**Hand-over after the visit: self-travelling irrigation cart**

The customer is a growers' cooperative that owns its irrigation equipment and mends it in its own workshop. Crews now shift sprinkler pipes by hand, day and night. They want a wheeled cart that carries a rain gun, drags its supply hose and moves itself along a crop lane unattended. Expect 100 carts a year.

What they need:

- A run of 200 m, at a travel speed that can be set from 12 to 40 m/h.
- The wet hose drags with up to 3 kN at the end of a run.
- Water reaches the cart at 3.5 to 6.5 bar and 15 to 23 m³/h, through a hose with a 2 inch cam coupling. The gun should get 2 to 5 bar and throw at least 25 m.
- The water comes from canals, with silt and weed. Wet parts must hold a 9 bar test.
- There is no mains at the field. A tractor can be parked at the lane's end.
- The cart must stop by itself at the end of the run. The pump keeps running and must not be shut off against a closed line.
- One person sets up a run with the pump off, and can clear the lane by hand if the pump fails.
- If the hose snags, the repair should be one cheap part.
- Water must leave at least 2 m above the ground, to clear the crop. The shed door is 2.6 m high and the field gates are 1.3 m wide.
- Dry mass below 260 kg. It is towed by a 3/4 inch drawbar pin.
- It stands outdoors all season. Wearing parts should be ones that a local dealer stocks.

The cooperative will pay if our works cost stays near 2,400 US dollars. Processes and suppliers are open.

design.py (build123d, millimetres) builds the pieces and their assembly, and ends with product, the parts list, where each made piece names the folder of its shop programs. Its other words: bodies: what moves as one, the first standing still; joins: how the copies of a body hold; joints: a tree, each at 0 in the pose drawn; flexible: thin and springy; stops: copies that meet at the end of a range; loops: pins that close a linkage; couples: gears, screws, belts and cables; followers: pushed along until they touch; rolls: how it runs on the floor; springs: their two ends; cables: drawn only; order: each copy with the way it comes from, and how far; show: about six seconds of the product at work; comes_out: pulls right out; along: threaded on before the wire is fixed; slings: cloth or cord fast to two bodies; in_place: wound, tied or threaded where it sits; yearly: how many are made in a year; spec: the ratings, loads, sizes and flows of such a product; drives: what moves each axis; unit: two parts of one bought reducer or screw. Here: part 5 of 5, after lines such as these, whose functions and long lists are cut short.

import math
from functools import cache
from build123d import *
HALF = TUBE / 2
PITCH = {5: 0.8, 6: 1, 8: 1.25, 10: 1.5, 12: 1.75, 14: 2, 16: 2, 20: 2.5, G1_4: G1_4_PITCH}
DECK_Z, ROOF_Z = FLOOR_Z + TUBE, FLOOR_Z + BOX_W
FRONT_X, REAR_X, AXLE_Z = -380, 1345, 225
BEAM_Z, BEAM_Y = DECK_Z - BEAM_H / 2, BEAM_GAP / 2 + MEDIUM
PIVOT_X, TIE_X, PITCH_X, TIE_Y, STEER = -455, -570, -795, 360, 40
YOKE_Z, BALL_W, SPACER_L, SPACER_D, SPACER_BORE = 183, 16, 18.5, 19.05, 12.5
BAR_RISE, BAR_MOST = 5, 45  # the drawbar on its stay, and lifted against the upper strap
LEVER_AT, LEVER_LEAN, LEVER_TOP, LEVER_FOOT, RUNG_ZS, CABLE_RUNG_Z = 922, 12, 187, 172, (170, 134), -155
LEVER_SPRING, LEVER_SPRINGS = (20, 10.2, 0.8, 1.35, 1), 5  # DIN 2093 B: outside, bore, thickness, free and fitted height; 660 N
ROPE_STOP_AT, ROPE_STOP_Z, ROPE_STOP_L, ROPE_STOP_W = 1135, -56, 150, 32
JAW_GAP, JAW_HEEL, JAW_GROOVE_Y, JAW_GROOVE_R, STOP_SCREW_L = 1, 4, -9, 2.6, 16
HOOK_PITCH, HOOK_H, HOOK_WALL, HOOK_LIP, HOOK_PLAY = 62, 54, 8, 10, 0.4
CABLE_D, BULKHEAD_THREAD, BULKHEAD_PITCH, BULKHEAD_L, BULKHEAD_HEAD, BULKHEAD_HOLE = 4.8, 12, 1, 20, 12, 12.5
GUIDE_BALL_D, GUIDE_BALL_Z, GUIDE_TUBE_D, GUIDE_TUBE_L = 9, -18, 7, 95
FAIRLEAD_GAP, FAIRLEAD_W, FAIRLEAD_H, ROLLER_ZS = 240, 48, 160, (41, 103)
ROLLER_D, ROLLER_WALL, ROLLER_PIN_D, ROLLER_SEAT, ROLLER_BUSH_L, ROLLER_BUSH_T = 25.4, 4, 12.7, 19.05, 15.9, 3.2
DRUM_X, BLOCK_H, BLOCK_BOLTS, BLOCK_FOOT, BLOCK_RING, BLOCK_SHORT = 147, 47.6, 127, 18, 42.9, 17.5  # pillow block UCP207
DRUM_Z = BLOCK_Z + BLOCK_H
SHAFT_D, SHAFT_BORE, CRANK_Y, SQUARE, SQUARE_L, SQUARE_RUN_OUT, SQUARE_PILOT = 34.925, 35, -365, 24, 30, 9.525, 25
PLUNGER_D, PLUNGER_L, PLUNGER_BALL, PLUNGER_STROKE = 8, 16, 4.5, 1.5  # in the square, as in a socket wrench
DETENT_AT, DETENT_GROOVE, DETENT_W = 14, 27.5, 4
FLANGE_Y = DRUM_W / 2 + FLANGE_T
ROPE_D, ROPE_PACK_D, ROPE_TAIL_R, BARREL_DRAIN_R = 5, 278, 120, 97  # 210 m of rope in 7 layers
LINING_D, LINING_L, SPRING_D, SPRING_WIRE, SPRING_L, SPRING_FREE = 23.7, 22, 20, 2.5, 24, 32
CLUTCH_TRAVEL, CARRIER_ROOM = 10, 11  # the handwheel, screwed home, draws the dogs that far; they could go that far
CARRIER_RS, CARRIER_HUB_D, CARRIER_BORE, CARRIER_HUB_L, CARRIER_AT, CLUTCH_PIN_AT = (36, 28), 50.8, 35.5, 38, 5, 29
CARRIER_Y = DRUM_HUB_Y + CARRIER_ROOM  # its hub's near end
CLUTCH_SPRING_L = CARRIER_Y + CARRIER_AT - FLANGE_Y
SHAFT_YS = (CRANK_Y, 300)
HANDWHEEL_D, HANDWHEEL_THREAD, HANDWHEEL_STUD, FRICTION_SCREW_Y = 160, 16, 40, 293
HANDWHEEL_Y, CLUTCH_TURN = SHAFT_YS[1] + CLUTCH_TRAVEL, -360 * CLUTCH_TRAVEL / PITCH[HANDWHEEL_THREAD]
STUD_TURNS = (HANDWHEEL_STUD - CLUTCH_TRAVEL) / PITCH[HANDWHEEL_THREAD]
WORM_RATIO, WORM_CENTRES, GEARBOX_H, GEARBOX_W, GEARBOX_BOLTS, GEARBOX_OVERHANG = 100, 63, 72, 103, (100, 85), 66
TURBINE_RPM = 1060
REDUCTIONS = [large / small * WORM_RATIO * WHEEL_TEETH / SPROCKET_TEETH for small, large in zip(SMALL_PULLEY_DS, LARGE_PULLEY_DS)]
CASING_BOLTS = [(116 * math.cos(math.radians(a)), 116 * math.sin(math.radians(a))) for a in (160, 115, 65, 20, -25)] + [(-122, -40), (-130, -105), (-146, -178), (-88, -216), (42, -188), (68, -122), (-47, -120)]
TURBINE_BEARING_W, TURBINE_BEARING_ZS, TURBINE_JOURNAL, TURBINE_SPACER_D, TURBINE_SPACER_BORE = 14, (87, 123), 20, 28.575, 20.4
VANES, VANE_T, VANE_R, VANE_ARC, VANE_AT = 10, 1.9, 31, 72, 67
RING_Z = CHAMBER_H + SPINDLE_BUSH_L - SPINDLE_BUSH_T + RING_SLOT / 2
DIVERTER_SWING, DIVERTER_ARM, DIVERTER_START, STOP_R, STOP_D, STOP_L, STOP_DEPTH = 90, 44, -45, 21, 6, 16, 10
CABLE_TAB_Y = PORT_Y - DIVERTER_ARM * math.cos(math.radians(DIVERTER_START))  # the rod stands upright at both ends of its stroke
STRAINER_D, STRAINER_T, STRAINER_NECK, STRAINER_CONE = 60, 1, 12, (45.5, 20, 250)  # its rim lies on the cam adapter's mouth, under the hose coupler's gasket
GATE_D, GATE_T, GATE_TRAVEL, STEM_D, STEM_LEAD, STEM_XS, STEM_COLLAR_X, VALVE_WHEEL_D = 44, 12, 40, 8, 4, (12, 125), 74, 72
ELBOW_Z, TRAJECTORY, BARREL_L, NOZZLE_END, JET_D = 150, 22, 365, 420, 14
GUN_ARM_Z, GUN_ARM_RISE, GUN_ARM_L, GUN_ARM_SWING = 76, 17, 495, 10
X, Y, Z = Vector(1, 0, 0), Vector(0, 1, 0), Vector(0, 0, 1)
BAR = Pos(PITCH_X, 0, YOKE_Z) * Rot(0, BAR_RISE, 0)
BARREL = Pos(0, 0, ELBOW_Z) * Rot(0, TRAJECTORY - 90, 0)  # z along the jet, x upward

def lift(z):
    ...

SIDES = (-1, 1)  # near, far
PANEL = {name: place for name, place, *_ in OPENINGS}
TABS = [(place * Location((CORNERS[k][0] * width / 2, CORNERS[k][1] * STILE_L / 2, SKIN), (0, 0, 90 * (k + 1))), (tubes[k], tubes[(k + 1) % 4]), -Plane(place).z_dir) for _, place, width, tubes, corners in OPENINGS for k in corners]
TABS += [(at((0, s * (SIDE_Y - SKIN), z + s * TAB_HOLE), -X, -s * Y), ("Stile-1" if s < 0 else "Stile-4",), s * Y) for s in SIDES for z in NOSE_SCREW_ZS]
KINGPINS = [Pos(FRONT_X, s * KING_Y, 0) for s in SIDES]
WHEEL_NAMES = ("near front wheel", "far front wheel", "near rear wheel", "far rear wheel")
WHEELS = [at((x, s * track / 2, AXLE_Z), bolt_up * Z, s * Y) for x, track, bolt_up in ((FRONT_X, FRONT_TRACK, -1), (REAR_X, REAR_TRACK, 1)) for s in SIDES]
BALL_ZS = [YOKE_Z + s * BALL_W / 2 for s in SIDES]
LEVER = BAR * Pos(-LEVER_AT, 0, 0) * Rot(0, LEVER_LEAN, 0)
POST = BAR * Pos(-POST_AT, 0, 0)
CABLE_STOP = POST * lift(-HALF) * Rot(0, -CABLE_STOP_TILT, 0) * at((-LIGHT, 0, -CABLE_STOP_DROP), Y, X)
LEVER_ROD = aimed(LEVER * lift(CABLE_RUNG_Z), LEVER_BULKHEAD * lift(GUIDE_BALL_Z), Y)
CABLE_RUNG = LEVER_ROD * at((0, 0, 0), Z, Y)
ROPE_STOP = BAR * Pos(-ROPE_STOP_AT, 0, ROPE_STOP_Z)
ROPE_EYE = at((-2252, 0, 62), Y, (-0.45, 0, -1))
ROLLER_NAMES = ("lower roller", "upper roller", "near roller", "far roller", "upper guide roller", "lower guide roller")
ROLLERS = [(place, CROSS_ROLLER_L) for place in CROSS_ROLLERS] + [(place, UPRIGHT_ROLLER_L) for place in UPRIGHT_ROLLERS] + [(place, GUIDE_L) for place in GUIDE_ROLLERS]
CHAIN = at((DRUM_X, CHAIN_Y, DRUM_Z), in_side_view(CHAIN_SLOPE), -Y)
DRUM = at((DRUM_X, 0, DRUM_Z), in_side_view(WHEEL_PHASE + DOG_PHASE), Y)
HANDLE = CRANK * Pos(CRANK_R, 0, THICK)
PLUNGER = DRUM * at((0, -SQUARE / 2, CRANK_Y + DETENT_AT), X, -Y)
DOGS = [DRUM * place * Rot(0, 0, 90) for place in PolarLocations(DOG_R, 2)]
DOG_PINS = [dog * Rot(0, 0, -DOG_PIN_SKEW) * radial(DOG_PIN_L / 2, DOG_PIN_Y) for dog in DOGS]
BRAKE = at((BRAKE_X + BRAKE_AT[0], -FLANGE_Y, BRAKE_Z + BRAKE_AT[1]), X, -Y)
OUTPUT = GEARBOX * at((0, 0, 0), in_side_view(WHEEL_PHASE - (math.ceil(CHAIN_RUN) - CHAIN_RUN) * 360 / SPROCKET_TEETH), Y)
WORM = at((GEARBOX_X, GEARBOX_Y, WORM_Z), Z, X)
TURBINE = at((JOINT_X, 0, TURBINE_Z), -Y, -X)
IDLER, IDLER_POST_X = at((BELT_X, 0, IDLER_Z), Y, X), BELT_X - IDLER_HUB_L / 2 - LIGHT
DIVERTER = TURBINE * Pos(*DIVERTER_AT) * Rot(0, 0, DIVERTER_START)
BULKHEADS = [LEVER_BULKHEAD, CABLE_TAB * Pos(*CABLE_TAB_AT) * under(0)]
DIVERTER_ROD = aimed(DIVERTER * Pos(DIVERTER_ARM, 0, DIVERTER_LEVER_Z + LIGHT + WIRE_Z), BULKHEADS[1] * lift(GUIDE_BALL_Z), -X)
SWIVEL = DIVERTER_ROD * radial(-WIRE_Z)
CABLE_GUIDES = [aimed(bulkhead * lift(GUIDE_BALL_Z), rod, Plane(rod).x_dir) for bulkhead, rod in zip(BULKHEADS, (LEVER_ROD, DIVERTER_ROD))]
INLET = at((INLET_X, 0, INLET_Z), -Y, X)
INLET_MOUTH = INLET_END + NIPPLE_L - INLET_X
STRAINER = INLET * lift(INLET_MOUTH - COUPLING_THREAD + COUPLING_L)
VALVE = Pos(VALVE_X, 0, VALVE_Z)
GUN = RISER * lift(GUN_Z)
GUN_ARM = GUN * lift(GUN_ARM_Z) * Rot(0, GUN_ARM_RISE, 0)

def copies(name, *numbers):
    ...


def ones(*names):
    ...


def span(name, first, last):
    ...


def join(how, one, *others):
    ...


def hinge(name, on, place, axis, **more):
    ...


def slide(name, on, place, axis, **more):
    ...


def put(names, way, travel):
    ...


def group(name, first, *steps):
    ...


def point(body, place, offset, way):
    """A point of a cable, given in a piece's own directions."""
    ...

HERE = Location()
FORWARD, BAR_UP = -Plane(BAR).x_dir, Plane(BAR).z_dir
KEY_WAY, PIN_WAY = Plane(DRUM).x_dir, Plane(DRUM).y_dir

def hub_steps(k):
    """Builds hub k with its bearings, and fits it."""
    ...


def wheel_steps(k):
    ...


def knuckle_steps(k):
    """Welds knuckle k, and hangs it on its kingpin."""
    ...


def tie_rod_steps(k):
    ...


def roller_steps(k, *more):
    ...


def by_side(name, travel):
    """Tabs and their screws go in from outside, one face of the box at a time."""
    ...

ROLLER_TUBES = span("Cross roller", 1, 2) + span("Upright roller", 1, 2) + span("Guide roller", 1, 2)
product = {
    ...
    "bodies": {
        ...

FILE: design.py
        "drum": ones("Drum shaft", "Drum barrel", "Drum flange", "Drive flange", "Haul rope", "Friction screw", "Plunger body")
        + span("Dog guide", 1, 2) + span("Guide leg", 1, 4) + span("Drum hub", 1, 2) + span("Drum key", 1, 2) + span("Drum set screw", 1, 4) + span("Pillow block inner ring", 1, 2)
        + span("Set collar", 1, 2) + span("Collar screw", 1, 2) + span("Wheel bush", 1, 2) + span("Clutch spring", 1, 2),
        "clutch": ones("Clutch handwheel"),
        "dogs": ones("Dog carrier", "Carrier hub", "Clutch pin", "Push rod") + span("Clutch dog", 1, 2) + span("Dog pin", 1, 2),
        "chain wheel": ones("Chain wheel", "Clutch disc", "Shear bolt", "Shear nut"),
        "crank": ones("Crank boss", "Crank arm", "Handle spindle"),
        "crank detent": ones("Plunger ball"),
        "crank handle": ones("Handle grip"),
        "gearbox output": ones("Gearbox output", "Sprocket", "Sprocket key", "Gear set screw"),
        "worm": ones("Gearbox worm", "Large pulley", "Pulley key") + ["Gear set screw-2"],
        "belt idler": ones("Idler pulley"),
        "turbine": ones("Runner disc", "Runner hub", "Turbine shaft", "Runner key", "Seal head", "Turbine spacer", "Pulley spacer", "Small pulley") + span("Runner vane", 1, VANES) + ["Pulley key-2"] + span("Turbine bearing inner ring", 1, 2) + span("End plate", 1, 2) + span("End screw", 1, 2),
        "diverter": ones("Diverter plug", "Diverter lever") + ["End plate-3", "End screw-3"],
        "wire swivel": ones("Wire swivel", "Swivel nut", "Diverter rod") + ["Wire screw-2"],
        "diverter guide": ["Cable guide-2"],
        "strainer": ones("Strainer"),
        "speed valve": ones("Valve wheel"),
        "valve gate": ones("Valve gate"),
        "gun": ones("Gun body", "Gun barrel"),
        "gun arm": ones("Gun arm"),
    },
    # All welds are MIG, but for the TIG seams of the nose and the runner.
    "joins": [
        *[pair for k, first in ((1, 1), (2, 4)) for pair in
          join("weld", f"Bottom rail-{k}", "End rail-3", *span("Stile", first, first + 2), *span("Stile", 8, 11), f"Pedestal-{k}", f"Axle hanger-{k}", *span("Rail gusset", 2 * k - 1, 2 * k))
          + join("weld", f"Beam doubler-{k}", f"Bottom rail-{k}", f"Axle beam-{k}", *span("Rail gusset", 2 * k - 1, 2 * k))
          + join("weld", f"Bed packer-{k}", f"Stile-{k + 7}", "Gearbox bed-1")
          + join("weld", f"Top rail-{k}", "End rail-1", "End rail-2", "Stile-7", *span("Stile", first, first + 2))
          + join("weld", f"Pedestal-{k}", f"Bearing pad-{k}", f"Tube cap-{k + 2}", f"Stile-{first}")
          + join("weld", "Rear axle-1", f"Axle hanger-{k}", f"Stub axle-{k + 2}")
          + join("weld", f"Axle beam-{k}", *span("Beam cap", 2 * k - 1, 2 * k), f"Axle leg-{k}", f"Kingpin sleeve-{k}", f"Fairlead cheek-{k}", "Roller shelf-1")
          + join("weld", f"Fairlead cheek-{k}", f"Roller lug-{k}")
          + join("weld", f"Pivot plate-{k}", "Axle leg-1", "Axle leg-2", "Pivot sleeve-1")
          + join("weld", f"Knuckle web-{k}", f"Knuckle lug-{k}", f"Steering arm-{k}", f"Stub axle-{k}")
          + join("weld", f"Post flat-{k}", "Drawbar-1", "Post cap-1")
          + join("weld", f"Dog guide-{k}", *span("Guide leg", 2 * k - 1, 2 * k)) + join("weld", "Drive flange-1", *span("Guide leg", 2 * k - 1, 2 * k))  # 6 mm fillets on both faces of each leg
          + join("weld", ones("Drum flange", "Drive flange")[k - 1], "Drum barrel-1", f"Drum hub-{k}")],
        *[pair for n, (_, tubes, _) in enumerate(TABS, 1) for pair in join("weld", f"Panel tab-{n}", *tubes)],
        *join("weld", "Gearbox bed-1", "Jack lug-1"), *join("weld", "Stile-8", "Rope guard-1"), *join("weld", "Stile-9", "Idler post-1"), *join("weld", "Stile-10", "Bolt pad-1", "Cable tab-1"), *join("weld", "Stile-11", "Bolt pad-2"),
        *join("weld", "Stile-7", "Riser collar-1"), *join("weld", "End rail-1", "Roof lug-1"), *join("weld", "Bottom rail-1", "Brake seat-1"),
        *join("weld", "Nose skin-1", *span("Nose side", 1, 2)),
        *[pair for strap in ones("Lower strap", "Upper strap") for pair in join("weld", strap, *ones("Pin cheek", "Nut cheek"))],
        *join("weld", "Drawbar-1", *ones("Pitch sleeve", "Lever sleeve", "Lever stop", "Cable stop"), *span("Tube cap", 1, 2), *span("Stop hook", 1, 3)), *join("weld", "Tube cap-1", "Hitch eye-1"), *join("weld", "Post cap-1", "Stay lug-1"),
        *join("rests", "Rope stop-1", *span("Stop hook", 1, 3)),
        *join("weld", "Crank arm-1", "Crank boss-1"), *join("weld", "Brake bracket-1", "Brake barrel-1"), *join("weld", "Dog carrier-1", "Carrier hub-1"),
        *join("weld", "Manifold-1", *ones("Turbine cover", "Manifold cap", "Pipe foot", "Return tail"), "Gauge boss-2"), *join("weld", "Manifold cap-1", "Riser socket-1"),
        *join("weld", "Inlet bend-1", "Turbine cover-1"), *join("weld", "Inlet pipe-1", *ones("Inlet bend", "Weld nipple", "Pipe stand", "Gauge boss", "Valve branch")), *join("weld", "Pipe stand-1", "Pipe foot-2"),
        *join("weld", "Riser pipe-1", *span("Weld nipple", 2, 3)), *join("weld", "Runner disc-1", "Runner hub-1", *span("Runner vane", 1, VANES)),
        *[pair for k, sleeve_copy in enumerate(span("Kingpin sleeve", 1, 2) + ones("Pivot sleeve"), 1) for pair in join("press", sleeve_copy, *span("Pivot bush", 2 * k - 1, 2 * k))],
        *[pair for k, tube in enumerate(ROLLER_TUBES, 1) for pair in join("press", tube, *span("Roller bush", 2 * k - 1, 2 * k))],
        *[pair for k in range(1, 5) for pair in join("press", f"Wheel hub-{k}", *span("Hub bearing outer ring", 2 * k - 1, 2 * k))],
        *join("press", "Turbine casing-1", *ones("Seal seat", "Stop pin"), *span("Diverter bush", 1, 2), *span("Turbine bearing outer ring", 1, 2)),
        *join("press", "Turbine shaft-1", "Seal head-1"), *join("press", "Clutch pin-1", "Carrier hub-1", "Push rod-1"), *join("press", "Dog carrier-1", *span("Dog pin", 1, 2)),
        *join("clamp", "Bypass hose-1", *ones("Return tail", "Hose elbow"), *span("Hose clip", 1, 2)),
        *join("linked", "Haul rope-1", "Drum barrel-1"),
        *join("tie", "Stay-1", "Roof lug-1", "Stay lug-1"),  # each end is led through its lug and swaged
    ],
    "joints": [
        hinge("steering", "frame", Pos(PIVOT_X, 0, YOKE_Z), Z, range=[-STEER, STEER]),
        *[hinge(name, "frame", place * lift(BEAM_Z), Z) for name, place in zip(("near knuckle", "far knuckle"), KINGPINS)],
        *[hinge(name, "steering", Pos(TIE_X, 0, z), Z) for name, z in zip(("near tie rod", "far tie rod"), BALL_ZS)],  # these and the loops are ball joints
        *[hinge(name, on, place, -Y) for name, on, place in zip(WHEEL_NAMES, ("near knuckle", "far knuckle", "frame", "frame"), WHEELS)],
        hinge("drawbar", "steering", BAR, Y, range=[0, BAR_MOST - BAR_RISE], holds_by="hand"),
        hinge("trip lever", "drawbar", LEVER, -Y, range=[0, 2 * LEVER_LEAN], after={"drawbar": 0}, holds_by=["Friction washer-1", "Lever sleeve-1"]),
        hinge("cable rung", "trip lever", CABLE_RUNG, Y),
        slide("lever guide", "cable rung", CABLE_GUIDES[0] * lift(GUIDE_TUBE_L), Plane(CABLE_GUIDES[0]).z_dir),
        *[hinge(name, "trip lever" if "guide" in name else "frame", place, Plane(place).z_dir) for name, (place, _) in zip(ROLLER_NAMES, ROLLERS)],
        hinge("drum", "frame", DRUM, -Y),  # the jet turns the runner about +x, and the right-hand worm the drum about -y: the rope winds on from below, and the chain's lower run is the taut one
        {"name": "clutch", "type": "screw", "on": "drum", "moves": "clutch", "at": [DRUM_X, SHAFT_YS[1] - HANDWHEEL_STUD / 2, DRUM_Z], "axis": list(Y), "pitch": PITCH[HANDWHEEL_THREAD], "range": [CLUTCH_TURN, 360 * (STUD_TURNS + 1)], "comes_out": True},
        slide("dogs", "drum", DRUM * lift(CARRIER_Y + CARRIER_HUB_L / 2), Y, range=[-CARRIER_ROOM, 0]),
        hinge("chain wheel", "drum", CHAIN, Y, after={"clutch": CLUTCH_TURN}, holds_by=["Clutch dog-1", "Clutch disc-1"]),
        slide("crank", "drum", DRUM * lift(CRANK_Y + DETENT_AT), -Y, range=[0, SQUARE_L], comes_out=True, holds_by=["Plunger ball-1", "Crank boss-1"]),
        slide("crank detent", "drum", PLUNGER, PIN_WAY, range=[0, PLUNGER_STROKE]),
        hinge("crank handle", "crank", HANDLE * lift(45), -Y),
        hinge("gearbox output", "frame", OUTPUT, -Y),
        hinge("worm", "frame", WORM, X),
        hinge("belt idler", "frame", IDLER, -X),
        hinge("turbine", "frame", TURBINE * lift(sum(TURBINE_BEARING_ZS) / 2), X),
        hinge("diverter", "frame", DIVERTER * lift(RING_Z), -X, range=[0, DIVERTER_SWING]),
        hinge("wire swivel", "diverter", SWIVEL, -X),
        slide("diverter guide", "wire swivel", CABLE_GUIDES[1] * lift(GUIDE_TUBE_L), Plane(DIVERTER_ROD).z_dir),
        slide("strainer", "frame", STRAINER, X, range=[0, STRAINER_CONE[2]], comes_out=True),
        hinge("speed valve", "frame", VALVE * Pos(STEM_COLLAR_X, 0), X, range=[0, 360 * GATE_TRAVEL / STEM_LEAD], holds_by=["Valve body-1", "Valve wheel-1"]),
        slide("valve gate", "frame", VALVE, X, range=[0, GATE_TRAVEL]),
        hinge("gun", "frame", GUN * lift(60), Z, holds_by=["Gun base-1", "Gun body-1"]),
        hinge("gun arm", "gun", GUN_ARM, Y, range=[0, GUN_ARM_SWING], holds_by="load"),
    ],
    "stops": [
        {"joint": "steering", "at": STEER, "between": ["Upper strap-1", "Beam cap-3"]},
        {"joint": "steering", "at": -STEER, "between": ["Upper strap-1", "Beam cap-1"]},
        {"joint": "drawbar", "at": BAR_MOST - BAR_RISE, "between": ["Drawbar-1", "Upper strap-1"]},
        {"joint": "gun arm", "at": 0, "between": ["Gun arm-1", "Gun body-1"]},
        *[{"joint": "trip lever", "at": end, "between": ["Lever flat-2", "Lever stop-1"]} for end in (0, 2 * LEVER_LEAN)],
        {"joint": "clutch", "at": CLUTCH_TURN, "between": ["Clutch handwheel-1", "Drum shaft-1"]},
        {"joint": "dogs", "at": 0, "between": ["Carrier hub-1", "Set collar-1"]},
        {"joint": "dogs", "at": -CARRIER_ROOM, "between": ["Carrier hub-1", "Drum hub-2"]},
        {"joint": "crank", "at": 0, "between": ["Crank arm-1", "Drum shaft-1"]},
        {"joint": "strainer", "at": 0, "between": ["Strainer-1", "Cam adapter-1"]},
        *[{"joint": "valve gate", "at": end, "between": ["Valve gate-1", "Valve body-1"]} for end in (0, GATE_TRAVEL)],
        *[{"joint": "diverter", "at": end, "between": ["Diverter lever-1", "Stop pin-1"]} for end in (0, DIVERTER_SWING)],
    ],
    "loops": [
        *[{"between": [f"{side} tie rod", f"{side} knuckle"], "at": [TIE_X, s * TIE_Y, z], "axis": list(Z)} for side, s, z in zip(("near", "far"), SIDES, BALL_ZS)],
        *[{"between": pair, "at": list(guide.position), "axis": list(Plane(guide).x_dir)} for pair, guide in zip((["lever guide", "drawbar"], ["diverter guide", "frame"]), CABLE_GUIDES)],
    ],
    "followers": [
        {"joint": "dogs", "between": ["Push rod-1", "Clutch handwheel-1"], "toward": 1},
        {"joint": "crank detent", "between": ["Plunger ball-1", "Crank boss-1"], "toward": -1},
    ],
    "couples": [
        {"follows": "gearbox output", "drive": "drum", "between": ["Sprocket-1", "Chain wheel-1"], "belt": "Drive chain-1"},
        {"follows": "worm", "drive": "gearbox output", "ratio": WORM_RATIO, "between": ["Gearbox worm-1", "Gearbox output-1"], "unit": True},
        {"follows": "turbine", "drive": "worm", "between": ["Small pulley-1", "Large pulley-1"], "belt": "V-belt-1"},
        {"follows": "diverter", "drive": "trip lever", "ratio": DIVERTER_SWING / (2 * LEVER_LEAN), "cable": True},
        {"follows": "valve gate", "drive": "speed valve", "ratio": STEM_LEAD / 360, "between": ["Valve gate-1", "Valve wheel-1"], "left": True, "starts": 2},
    ],
    # At 15 m3/h through the nozzle the jet runs at 13 m/s and costs 0.8 bar; the turbine gives 3 N m stalled and runs free at 1250 rpm.
    # The belt's three steps give 2750, 1859 and 1221 to 1 at 35 %: 0.46, 0.68 and 1.03 N m make the rated 440 N m at the drum, which is 3 kN on the top layer, and the brake.
    # The peak is where the shear bolt goes, at any flow: at most 131 N m on the gearbox, and 6.5 kN on the rope's first layer.
    "drives": [
        {"joint": "drum", "by": ["Turbine casing-1", "Runner vane-1"], "rated": 440, "peak": 600, "speed": round(6 * TURBINE_RPM / min(REDUCTIONS), 1)},
    ],
    "rolls": {"along": list(-X), "wheels": [[name, f"Tyre-{k}"] for k, name in enumerate(WHEEL_NAMES, 1)]},
    "slings": [["Stay-1", "frame", "drawbar"]],
    "springs": [
        {"copy": "Brake spring-1", "from": ["frame", list((BRAKE * lift(LINING_L)).position)], "to": ["frame", list((BRAKE * lift(LINING_L + SPRING_L)).position)]},
        *[{"copy": f"Clutch spring-{k}", "from": ["drum", list((dog * lift(FLANGE_Y)).position)], "to": ["dogs", list((dog * lift(FLANGE_Y + CLUTCH_SPRING_L)).position)]} for k, dog in enumerate(DOGS, 1)],
    ],
    # Supply: water only, 3.5 to 6.5 bar and 15 to 23 m3/h at the cam adapter, which leaves the gun 2 to 5 bar; there is no electric rail.
    # Winch: strainer, diverter, nozzle, turbine. The belt's step chooses 12 to 19, 19 to 28 or 28 to 40 m/h, and the speed valve trims within it,
    # so that the nozzle keeps 10 m3/h or more and the turbine twice the torque that the rated pull asks. Gun: its drive nozzle.
    # Stop: the rope stop meets the guide rollers and pushes the trip lever's top back; the foot pulls the cable under the drawbar, which turns the diverter to the bypass
    # The trip cable's 1.9 mm core is guided all the way: by its sheath, and at each end by the tube in which its rod slides.
    "cables": [
        {"d": ROPE_D, "finish": "grey steel", "through": [  # haul rope
            point("frame", Pos(DRUM_X, 40, DRUM_Z) * Rot(0, 10, 0), (0, 0, -(ROPE_PACK_D + ROPE_D) / 2), (-1, 0, 0)),
            point("frame", HERE, (FRONT_X, 85, DECK_Z + ROLLER_ZS[0] + ROLLER_D / 2 + ROPE_D), (-1, 0.3, 0)),
            point("steering", HERE, (-820, 190, 420), (-1, -0.1, 0)),
            point("drawbar", POST, (150, 80, 25), (-1, -0.3, 0)),
            point("drawbar", POST, (-130, 25, 170), (-1, -0.15, 0.1)),
            *[point("trip lever", LEVER, (x, 0, sum(RUNG_ZS) / 2), (-1, 0, 0)) for x in (12, -12)],
            point("drawbar", BAR, (-LEVER_AT - 50, 55, 30), (0, 0.15, -1)),
            point("drawbar", BAR, (-LEVER_AT + 20, 65, -140), (1, 0, -0.9)),
            point("drawbar", HERE, (-1570, 105, 10), (0, 1, 0)),
            point("drawbar", BAR, (-LEVER_AT - 35, 80, -170), (-1, -0.5, 0.6)),
            *[point("drawbar", ROPE_STOP, (way * ROPE_STOP_L / 2, JAW_GROOVE_Y, -JAW_GAP / 2), (-1, 0, 0)) for way in (1, -1)],
            point("drawbar", BAR, (-1330, 0, -52), (-1, 0, -0.3)),
            point("drawbar", ROPE_EYE, (0, 0, 0), (0, 0, 1))]},
        {"d": CABLE_D, "finish": "black rubber", "through": [  # trip cable
            point("trip lever", LEVER_ROD, (0, 0, 0), (0, 0, 1)),
            *[point("drawbar", BULKHEADS[0], (0, 0, z), (0, 0, 1)) for z in (GUIDE_BALL_Z, BULKHEAD_HEAD + 4)],
            point("drawbar", POST, (150, 15, -HALF - 6), (1, 0, 0)),
            point("drawbar", BAR, (-200, 32, -HALF - 4), (1, 0.2, 0.1)),
            point("steering", HERE, (PITCH_X, 70, YOKE_Z + 15), (1, 0, 0.2)),
            point("frame", HERE, (FRONT_X - 40, 40, 250), (1, 0, 0)),
            point("frame", HERE, (-300, 40, 235), (1, 0, -0.4)),
            point("frame", HERE, (200, 40, 100), (1, 0, 0)),
            point("frame", HERE, (560, CABLE_TAB_Y, 135), (1, 0, 0.2)),
            *[point("frame", BULKHEADS[1], (0, 0, z), (0, 0, -1)) for z in (BULKHEAD_HEAD + 4, GUIDE_BALL_Z)],
            point("diverter", DIVERTER_ROD, (0, 0, 0), (0, 0, -1))]},
    ],
    "order": [
        # The frame is welded in its jig, and painted.
        {"put": span("Bottom rail", 1, 2)}, put(span("Stile", 8, 11), Z, 60), put("End rail-3", X, 60), put(span("Stile", 1, 6), Z, 30),
        put(span("Pedestal", 1, 2), Z, 30), put(span("Tube cap", 3, 4), Z, 60), put(span("Bearing pad", 1, 2) + span("Bolt pad", 1, 2) + span("Bed packer", 1, 2) + ones("Brake seat"), Z, 30),
        put("Gearbox bed-1", Z, 30), put(ones("Jack lug", "Idler post"), Z, 30), put(ones("Cable tab", "Rope guard"), -X, 30),
        put(span("Top rail", 1, 2), Z, 30), put(span("End rail", 1, 2) + ["Stile-7"], Z, 60), put(ones("Roof lug", "Riser collar"), Z, 60), *by_side("Panel tab", 50),
        group("rear axle", "Rear axle-1", put("Axle hanger-1", -Y, 100), put("Axle hanger-2", Y, 100), put("Stub axle-3", -Y, 30), put("Stub axle-4", Y, 30)), put("@rear axle", -Z, 30),
        put(span("Beam doubler", 1, 2), -X, 30), put(span("Rail gusset", 1, 4), -Z, 30),
        put(span("Axle beam", 1, 2), -X, 30), put(span("Beam cap", 1, 4), -X, 60), put(span("Kingpin sleeve", 1, 2), Z, 130), put(span("Axle leg", 1, 2), -Z, 30),
        put(span("Pivot plate", 1, 2), -X, 70), put("Pivot sleeve-1", Z, 80), put("Roller shelf-1", X, 30), put(span("Fairlead cheek", 1, 2), Z, 30), put(span("Roller lug", 1, 2), Z, 30),
        # Steering and hubs
        put(copies("Pivot bush", 1, 3, 5), -Z, 30), put(copies("Pivot bush", 2, 4, 6), Z, 30), *knuckle_steps(1), *knuckle_steps(2),
        group("yoke", "Lower strap-1", put(ones("Pin cheek", "Nut cheek"), Z, 30), put("Upper strap-1", Z, 30)), put("@yoke", -X, 160), put("Steering pin-1", Z, 120), put("Pivot nut-3", -Z, 30),
        *tie_rod_steps(1), *tie_rod_steps(2), put(span("Ball spacer", 1, 3) + ones("Ball washer"), -X, 40), put(ones("Yoke bolt", "Near arm bolt", "Far arm bolt"), Z, 120), put(span("Tie nut", 1, 3), -Z, 30),
        *[step for k in range(1, 5) for step in hub_steps(k)],
        # Drawbar and trip lever
        group("drawbar", "Drawbar-1", put(ones("Pitch sleeve", "Lever sleeve"), Y, 70), put("Tube cap-1", FORWARD, 30), put("Tube cap-2", -FORWARD, 30), put("Hitch eye-1", FORWARD, 30), put("Post flat-1", -Y, 30), put("Post flat-2", Y, 30),
              put("Lever stop-1", Y, 30), put("Post cap-1", BAR_UP, 30), put("Stay lug-1", BAR_UP, 30), put(span("Stop hook", 1, 3) + ones("Cable stop"), -BAR_UP, 30)),
        put("@drawbar", FORWARD, 80), put("Pitch pin-1", -Y, 100), put("Pitch nut-1", Y, 30),
        put(ones("Cable bulkhead", "Cable guide", "Lever rod"), Y, 80), put("Bulkhead nut-1", -Plane(CABLE_STOP).z_dir, 440), put("Cable rung-1", -Plane(LEVER_ROD).z_dir, 40),  # the trip cable's front end
        put(span("Friction washer", 1, 2), BAR_UP, 60), put("Lever flat-1", -Y, 30), put("Lever flat-2", Y, 30), put("Lever bolt-1", -Y, 110),
        *[put(spring, Y, 30) for spring in span("Lever spring", 1, LEVER_SPRINGS)], put("Lever nut-1", Y, 30),
        *[roller_steps(k + 4, put(f"Lever rung-{k}", Y, 70)) for k in (1, 2)], put("@lower guide roller", FORWARD, 60), put("@upper guide roller", -FORWARD + Z, 60),
        put(span("Rung screw", 1, 2), -Y, 30), put(span("Rung screw", 3, 4), Y, 30), put("Wire screw-1", Plane(CABLE_RUNG).z_dir, 30),
        # Winch and gearing
        group("drum", "Drum barrel-1", put("Drum flange-1", -Y, 30), put("Drive flange-1", Y, 30), put("Drum hub-1", -Y, 60), put("Drum hub-2", Y, 60), put(span("Guide leg", 1, 4), Y, 30), put(span("Dog guide", 1, 2), Y, 30)),
        group("carrier", "Dog carrier-1", put("Carrier hub-1", Y, 40)),
        group("drum shaft", "Drum shaft-1", put(span("Drum key", 1, 2), KEY_WAY, 30)),
        group("chain wheel", "Chain wheel-1", put("Clutch disc-1", -Y, 30), put("Shear bolt-1", -Y, 40), put("Shear nut-1", Y, 30)),
        group("winch", "@drum", {"put": ["@carrier"], "path": [list(-CLUTCH_TRAVEL * Y), list(300 * KEY_WAY)]}, put("@drum shaft", -Y, 450), put(span("Drum set screw", 1, 2), KEY_WAY, 180),
              put("Push rod-1", Y, 160), put("Clutch pin-1", PIN_WAY, 210), put("Set collar-1", Y, 140), put("Collar screw-1", PIN_WAY, 180),
              *[step for k, (out, pin) in enumerate(zip((KEY_WAY, -KEY_WAY), DOG_PINS), 1) for step in (put(f"Clutch spring-{k}", out, 110), put(f"Clutch dog-{k}", Y, 210), put(f"Dog pin-{k}", Plane(pin).z_dir, 170))],
              put("Wheel bush-1", Y, 130), put("@chain wheel", Y, 130), put("Wheel bush-2", Y, 120), put("Set collar-2", Y, 110), put("Collar screw-2", KEY_WAY, 180),
              *[put([f"Pillow block {part}-{k}" for part in ("housing", "outer ring", "inner ring")], s * Y, 140) for k, s in enumerate(SIDES, 1)], put(span("Drum set screw", 3, 4), Z, 40)),
        {"put": ["@winch"], "path": [[0, 0, 125], [270, 0, 0], [0, -700, 0]]},
        *[{"put": span(name, k, k + 1), "path": [[0, 0, 100], [0, s * 100, 0]]} for name in ("Block washer", "Block bolt") for k, s in ((1, -1), (3, 1))],
        group("brake", "Brake bracket-1", put("Brake barrel-1", Y, 50), put("Spring seat-1", Y, 70), put("Brake spring-1", Y, 60), put("Brake lining-1", Y, 40), put("Brake nut-1", -Y, 30), put("Star knob-1", -Y, 40)),
        put("@brake", Z, 120), put(span("Brake screw", 1, 2), Z, 20),
        group("gearbox", ones("Gearbox case", "Gearbox output", "Gearbox worm"), put("Sprocket key-1", Plane(OUTPUT).x_dir, 100), put("Sprocket-1", Y, 50), put("Gear set screw-1", Plane(OUTPUT).x_dir, 100),
              put("Pulley key-1", Z, 50), put("Large pulley-1", X, 50), put("Gear set screw-2", Z, 140)),
        group("jack screw", "Jack screw-1", put("Jack nut-1", X, 40)), put("@jack screw", -X, 40),
        put("@gearbox", Z, 150), put(span("Gearbox washer", 1, 4), -Z, 30), put(span("Gearbox bolt", 1, 4), -Z, 40), {"put": ones("Drive chain"), "in_place": "opened"},
        # Turbine and pipework
        group("runner", "Runner disc-1", put("Runner hub-1", X, 30), put(span("Runner vane", 1, VANES), X, 30)),
        group("turbine shaft", "Turbine shaft-1", put("Runner key-1", -Y, 20)),

        group("casing", "Turbine casing-1", put(["Stop pin-1", "Diverter bush-2"], -X, 30), put("Diverter O-ring-1", X, 70), put("Diverter bush-1", X, 70), put("@turbine shaft", X, 200), put(ones("Seal seat", "Seal head"), X, 80),
              put(ones("Turbine bearing inner ring", "Turbine bearing outer ring"), -X, 120), put("Turbine spacer-1", -X, 100), put(["Turbine bearing inner ring-2", "Turbine bearing outer ring-2"], -X, 70), put("Circlip-5", -X, 60),
              put("Pulley spacer-1", -X, 70), put("Pulley key-2", -Y, 160), put("Small pulley-1", -X, 60), put("@runner", X, 50), put("End plate-1", X, 30), put("End screw-1", X, 40), put("End plate-2", -X, 30), put("End screw-2", -X, 30), put("Diverter plug-1", X, 90)),
        group("diverter lever", "Diverter lever-1", put("Wire swivel-1", -X, 30), put("Swivel nut-1", X, 30)),
        group("water motor", "Manifold-1", put("Pipe foot-1", -Z, 30), put("Manifold cap-1", Z, 30), put("Riser socket-1", Z, 30), put("Turbine cover-1", -X, 30), put(["Return tail-1", "Gauge boss-2", "Inlet bend-1"], X, 30), put("Inlet pipe-1", X, 30),
              put("Weld nipple-1", X, 30), put(ones("Gauge boss", "Valve branch"), Z, 30), put("Pipe stand-1", -Z, 30), put("Pipe foot-2", -Z, 30),
              put("Turbine gasket-1", -X, 30), put("@casing", -X, 100), put(span("Casing screw", 1, len(CASING_BOLTS)), -X, 70),
              put("@diverter lever", -X, 40), put("End plate-3", -X, 30), put("End screw-3", -X, 30), put(span("Drain plug", 1, 2), X, 30),
              put(ones("Valve body", "Valve gate", "Valve wheel"), Z, 40), put("Hose elbow-1", Z, 40), {"put": ["Bypass hose-1"], "in_place": "threaded"}, {"put": span("Hose clip", 1, 2), "along": "Bypass hose-1"},
              put("Gauge cock-1", Z, 30), {"put": ones("Gauge case", "Gauge dial"), "path": [[0, 0, 15], [0, -100, 0]]}),
        put(ones("Idler hub", "Idler pulley"), -Y, 100), put("Idler bolt-1", X, 80), put("Idler washer-1", -X, 30), put("Idler nut-1", -X, 30),
        {"put": ["@water motor"], "path": [[0, 0, 3], [900, 0, 0]]}, put(span("Foot washer", 1, 4), Z, 30), put(span("Foot bolt", 1, 4), Z, 40), {"put": ["V-belt-1"], "in_place": "opened"},
        {"put": ["Bulkhead nut-2"], "path": [[0, 0, 5], [0, -60, 0], [0, 0, -100]]}, put(["Cable bulkhead-2", "Cable guide-2", "Diverter rod-1"], -Z, 160), put("Wire screw-2", -X, 20),  # the trip cable's rear end
        {"put": ["Haul rope-1"], "in_place": "wound"},
        # Panels, nose and fairlead
        *[put(name, -Plane(place).z_dir, 150) for name, place in PANEL.items()],
        group("nose", "Nose skin-1", put("Nose side-1", -Y, 30), put("Nose side-2", Y, 30)), put("@nose", Z, 550), *by_side("Panel screw", 20),
        *[roller_steps(k) for k in range(1, 5)],
        put("@lower roller", -X, 50), put("@upper roller", -X, 50), put(span("Cross roller pin", 1, 2), Y, 300), put("@near roller", -Y, 60), put("@far roller", Y, 60), put(span("Upright roller pin", 1, 2), Z, 200),
        *[put(copies(name, *numbers), way, 30) for name in ("Roller washer", "Roller nut") for numbers, way in (((1, 3), -Y), ((2, 4), Y), ((5, 6), Z))], put(span("Roller nut", 7, 8), -Z, 30),
        # Wheels, crank, handwheel, stay, rope stop, riser, gun and coupling
        *[step for k in range(1, 5) for step in wheel_steps(k)],
        group("crank", "Crank arm-1", put("Crank boss-1", Y, 30), put(ones("Handle spindle", "Handle grip"), -Y, 30)),
        put("@crank", -Y, 50), put(ones("Plunger body", "Plunger ball"), PIN_WAY, 50),
        put("Clutch handwheel-1", Y, 50), put("Friction screw-1", KEY_WAY, 30),
        {"put": ["Stay-1"], "in_place": "threaded"},
        group("rope stop", "Rope stop-1", put("Stop cap-1", BAR_UP, 30), put(span("Stop screw", 1, 2), BAR_UP, 30)),
        {"put": ["@rope stop"], "path": [list((HOOK_LIP + 2) * BAR_UP), list(70 * Y)]}, put("Rope eye-1", FORWARD, 30),
        group("riser", "Riser pipe-1", put("Weld nipple-2", -Z, 30), put("Weld nipple-3", Z, 30)), put("@riser", Z, 100), put("Reducer-1", Z, 40), put("Gun nipple-1", Z, 40),
        put(ones("Gun base", "Gun body", "Gun barrel", "Gun arm"), Z, 40), put("Cam adapter-1", X, 40), put("Strainer-1", X, 270),
    ],
    "show": [
        {"move": {"trip lever": 2 * LEVER_LEAN, "speed valve": 360, "drawbar": 0, "steering": 0}, "seconds": 0.7},
        {"move": {"roll": 300, "drum": 120, "gun": 70, "gun arm": GUN_ARM_SWING}, "seconds": 1.3, "steady": True},
        {"move": {"roll": 500, "drum": 200, "gun": 150, "gun arm": 0, "steering": 20}, "seconds": 1.1, "steady": True},
        {"move": {"roll": 700, "drum": 280, "gun": 230, "gun arm": GUN_ARM_SWING, "steering": -20}, "seconds": 1.1, "steady": True},
        {"move": {"roll": 900, "drum": 360, "gun": 330, "gun arm": 0, "steering": 0}, "seconds": 1.1, "steady": True},
        {"move": {"trip lever": 0, "drawbar": 0, "steering": 0}, "seconds": 0.5},
        {"move": {"drawbar": 25, "clutch": CLUTCH_TURN}, "seconds": 0.9},
    ],
    "spec": {
        "grams": 200000,
        "use": "outdoor",
        "mates": [["Weld nipple-1", "G2"]],
        "loads": [{"joint": "drum", "newton_metres": 440}, {"in": "Turbine casing-1", "bar": 9}, {"on": "Cam adapter-1", "newtons": 3000, "way": list(X)}],
        "flows": [{"of": "water", "bar": 6.5, "in": list((INLET * lift(INLET_MOUTH + 40)).position), "out": list((GUN * BARREL * lift(NOZZLE_END - 6)).position), "bore": 8}],
    },
}
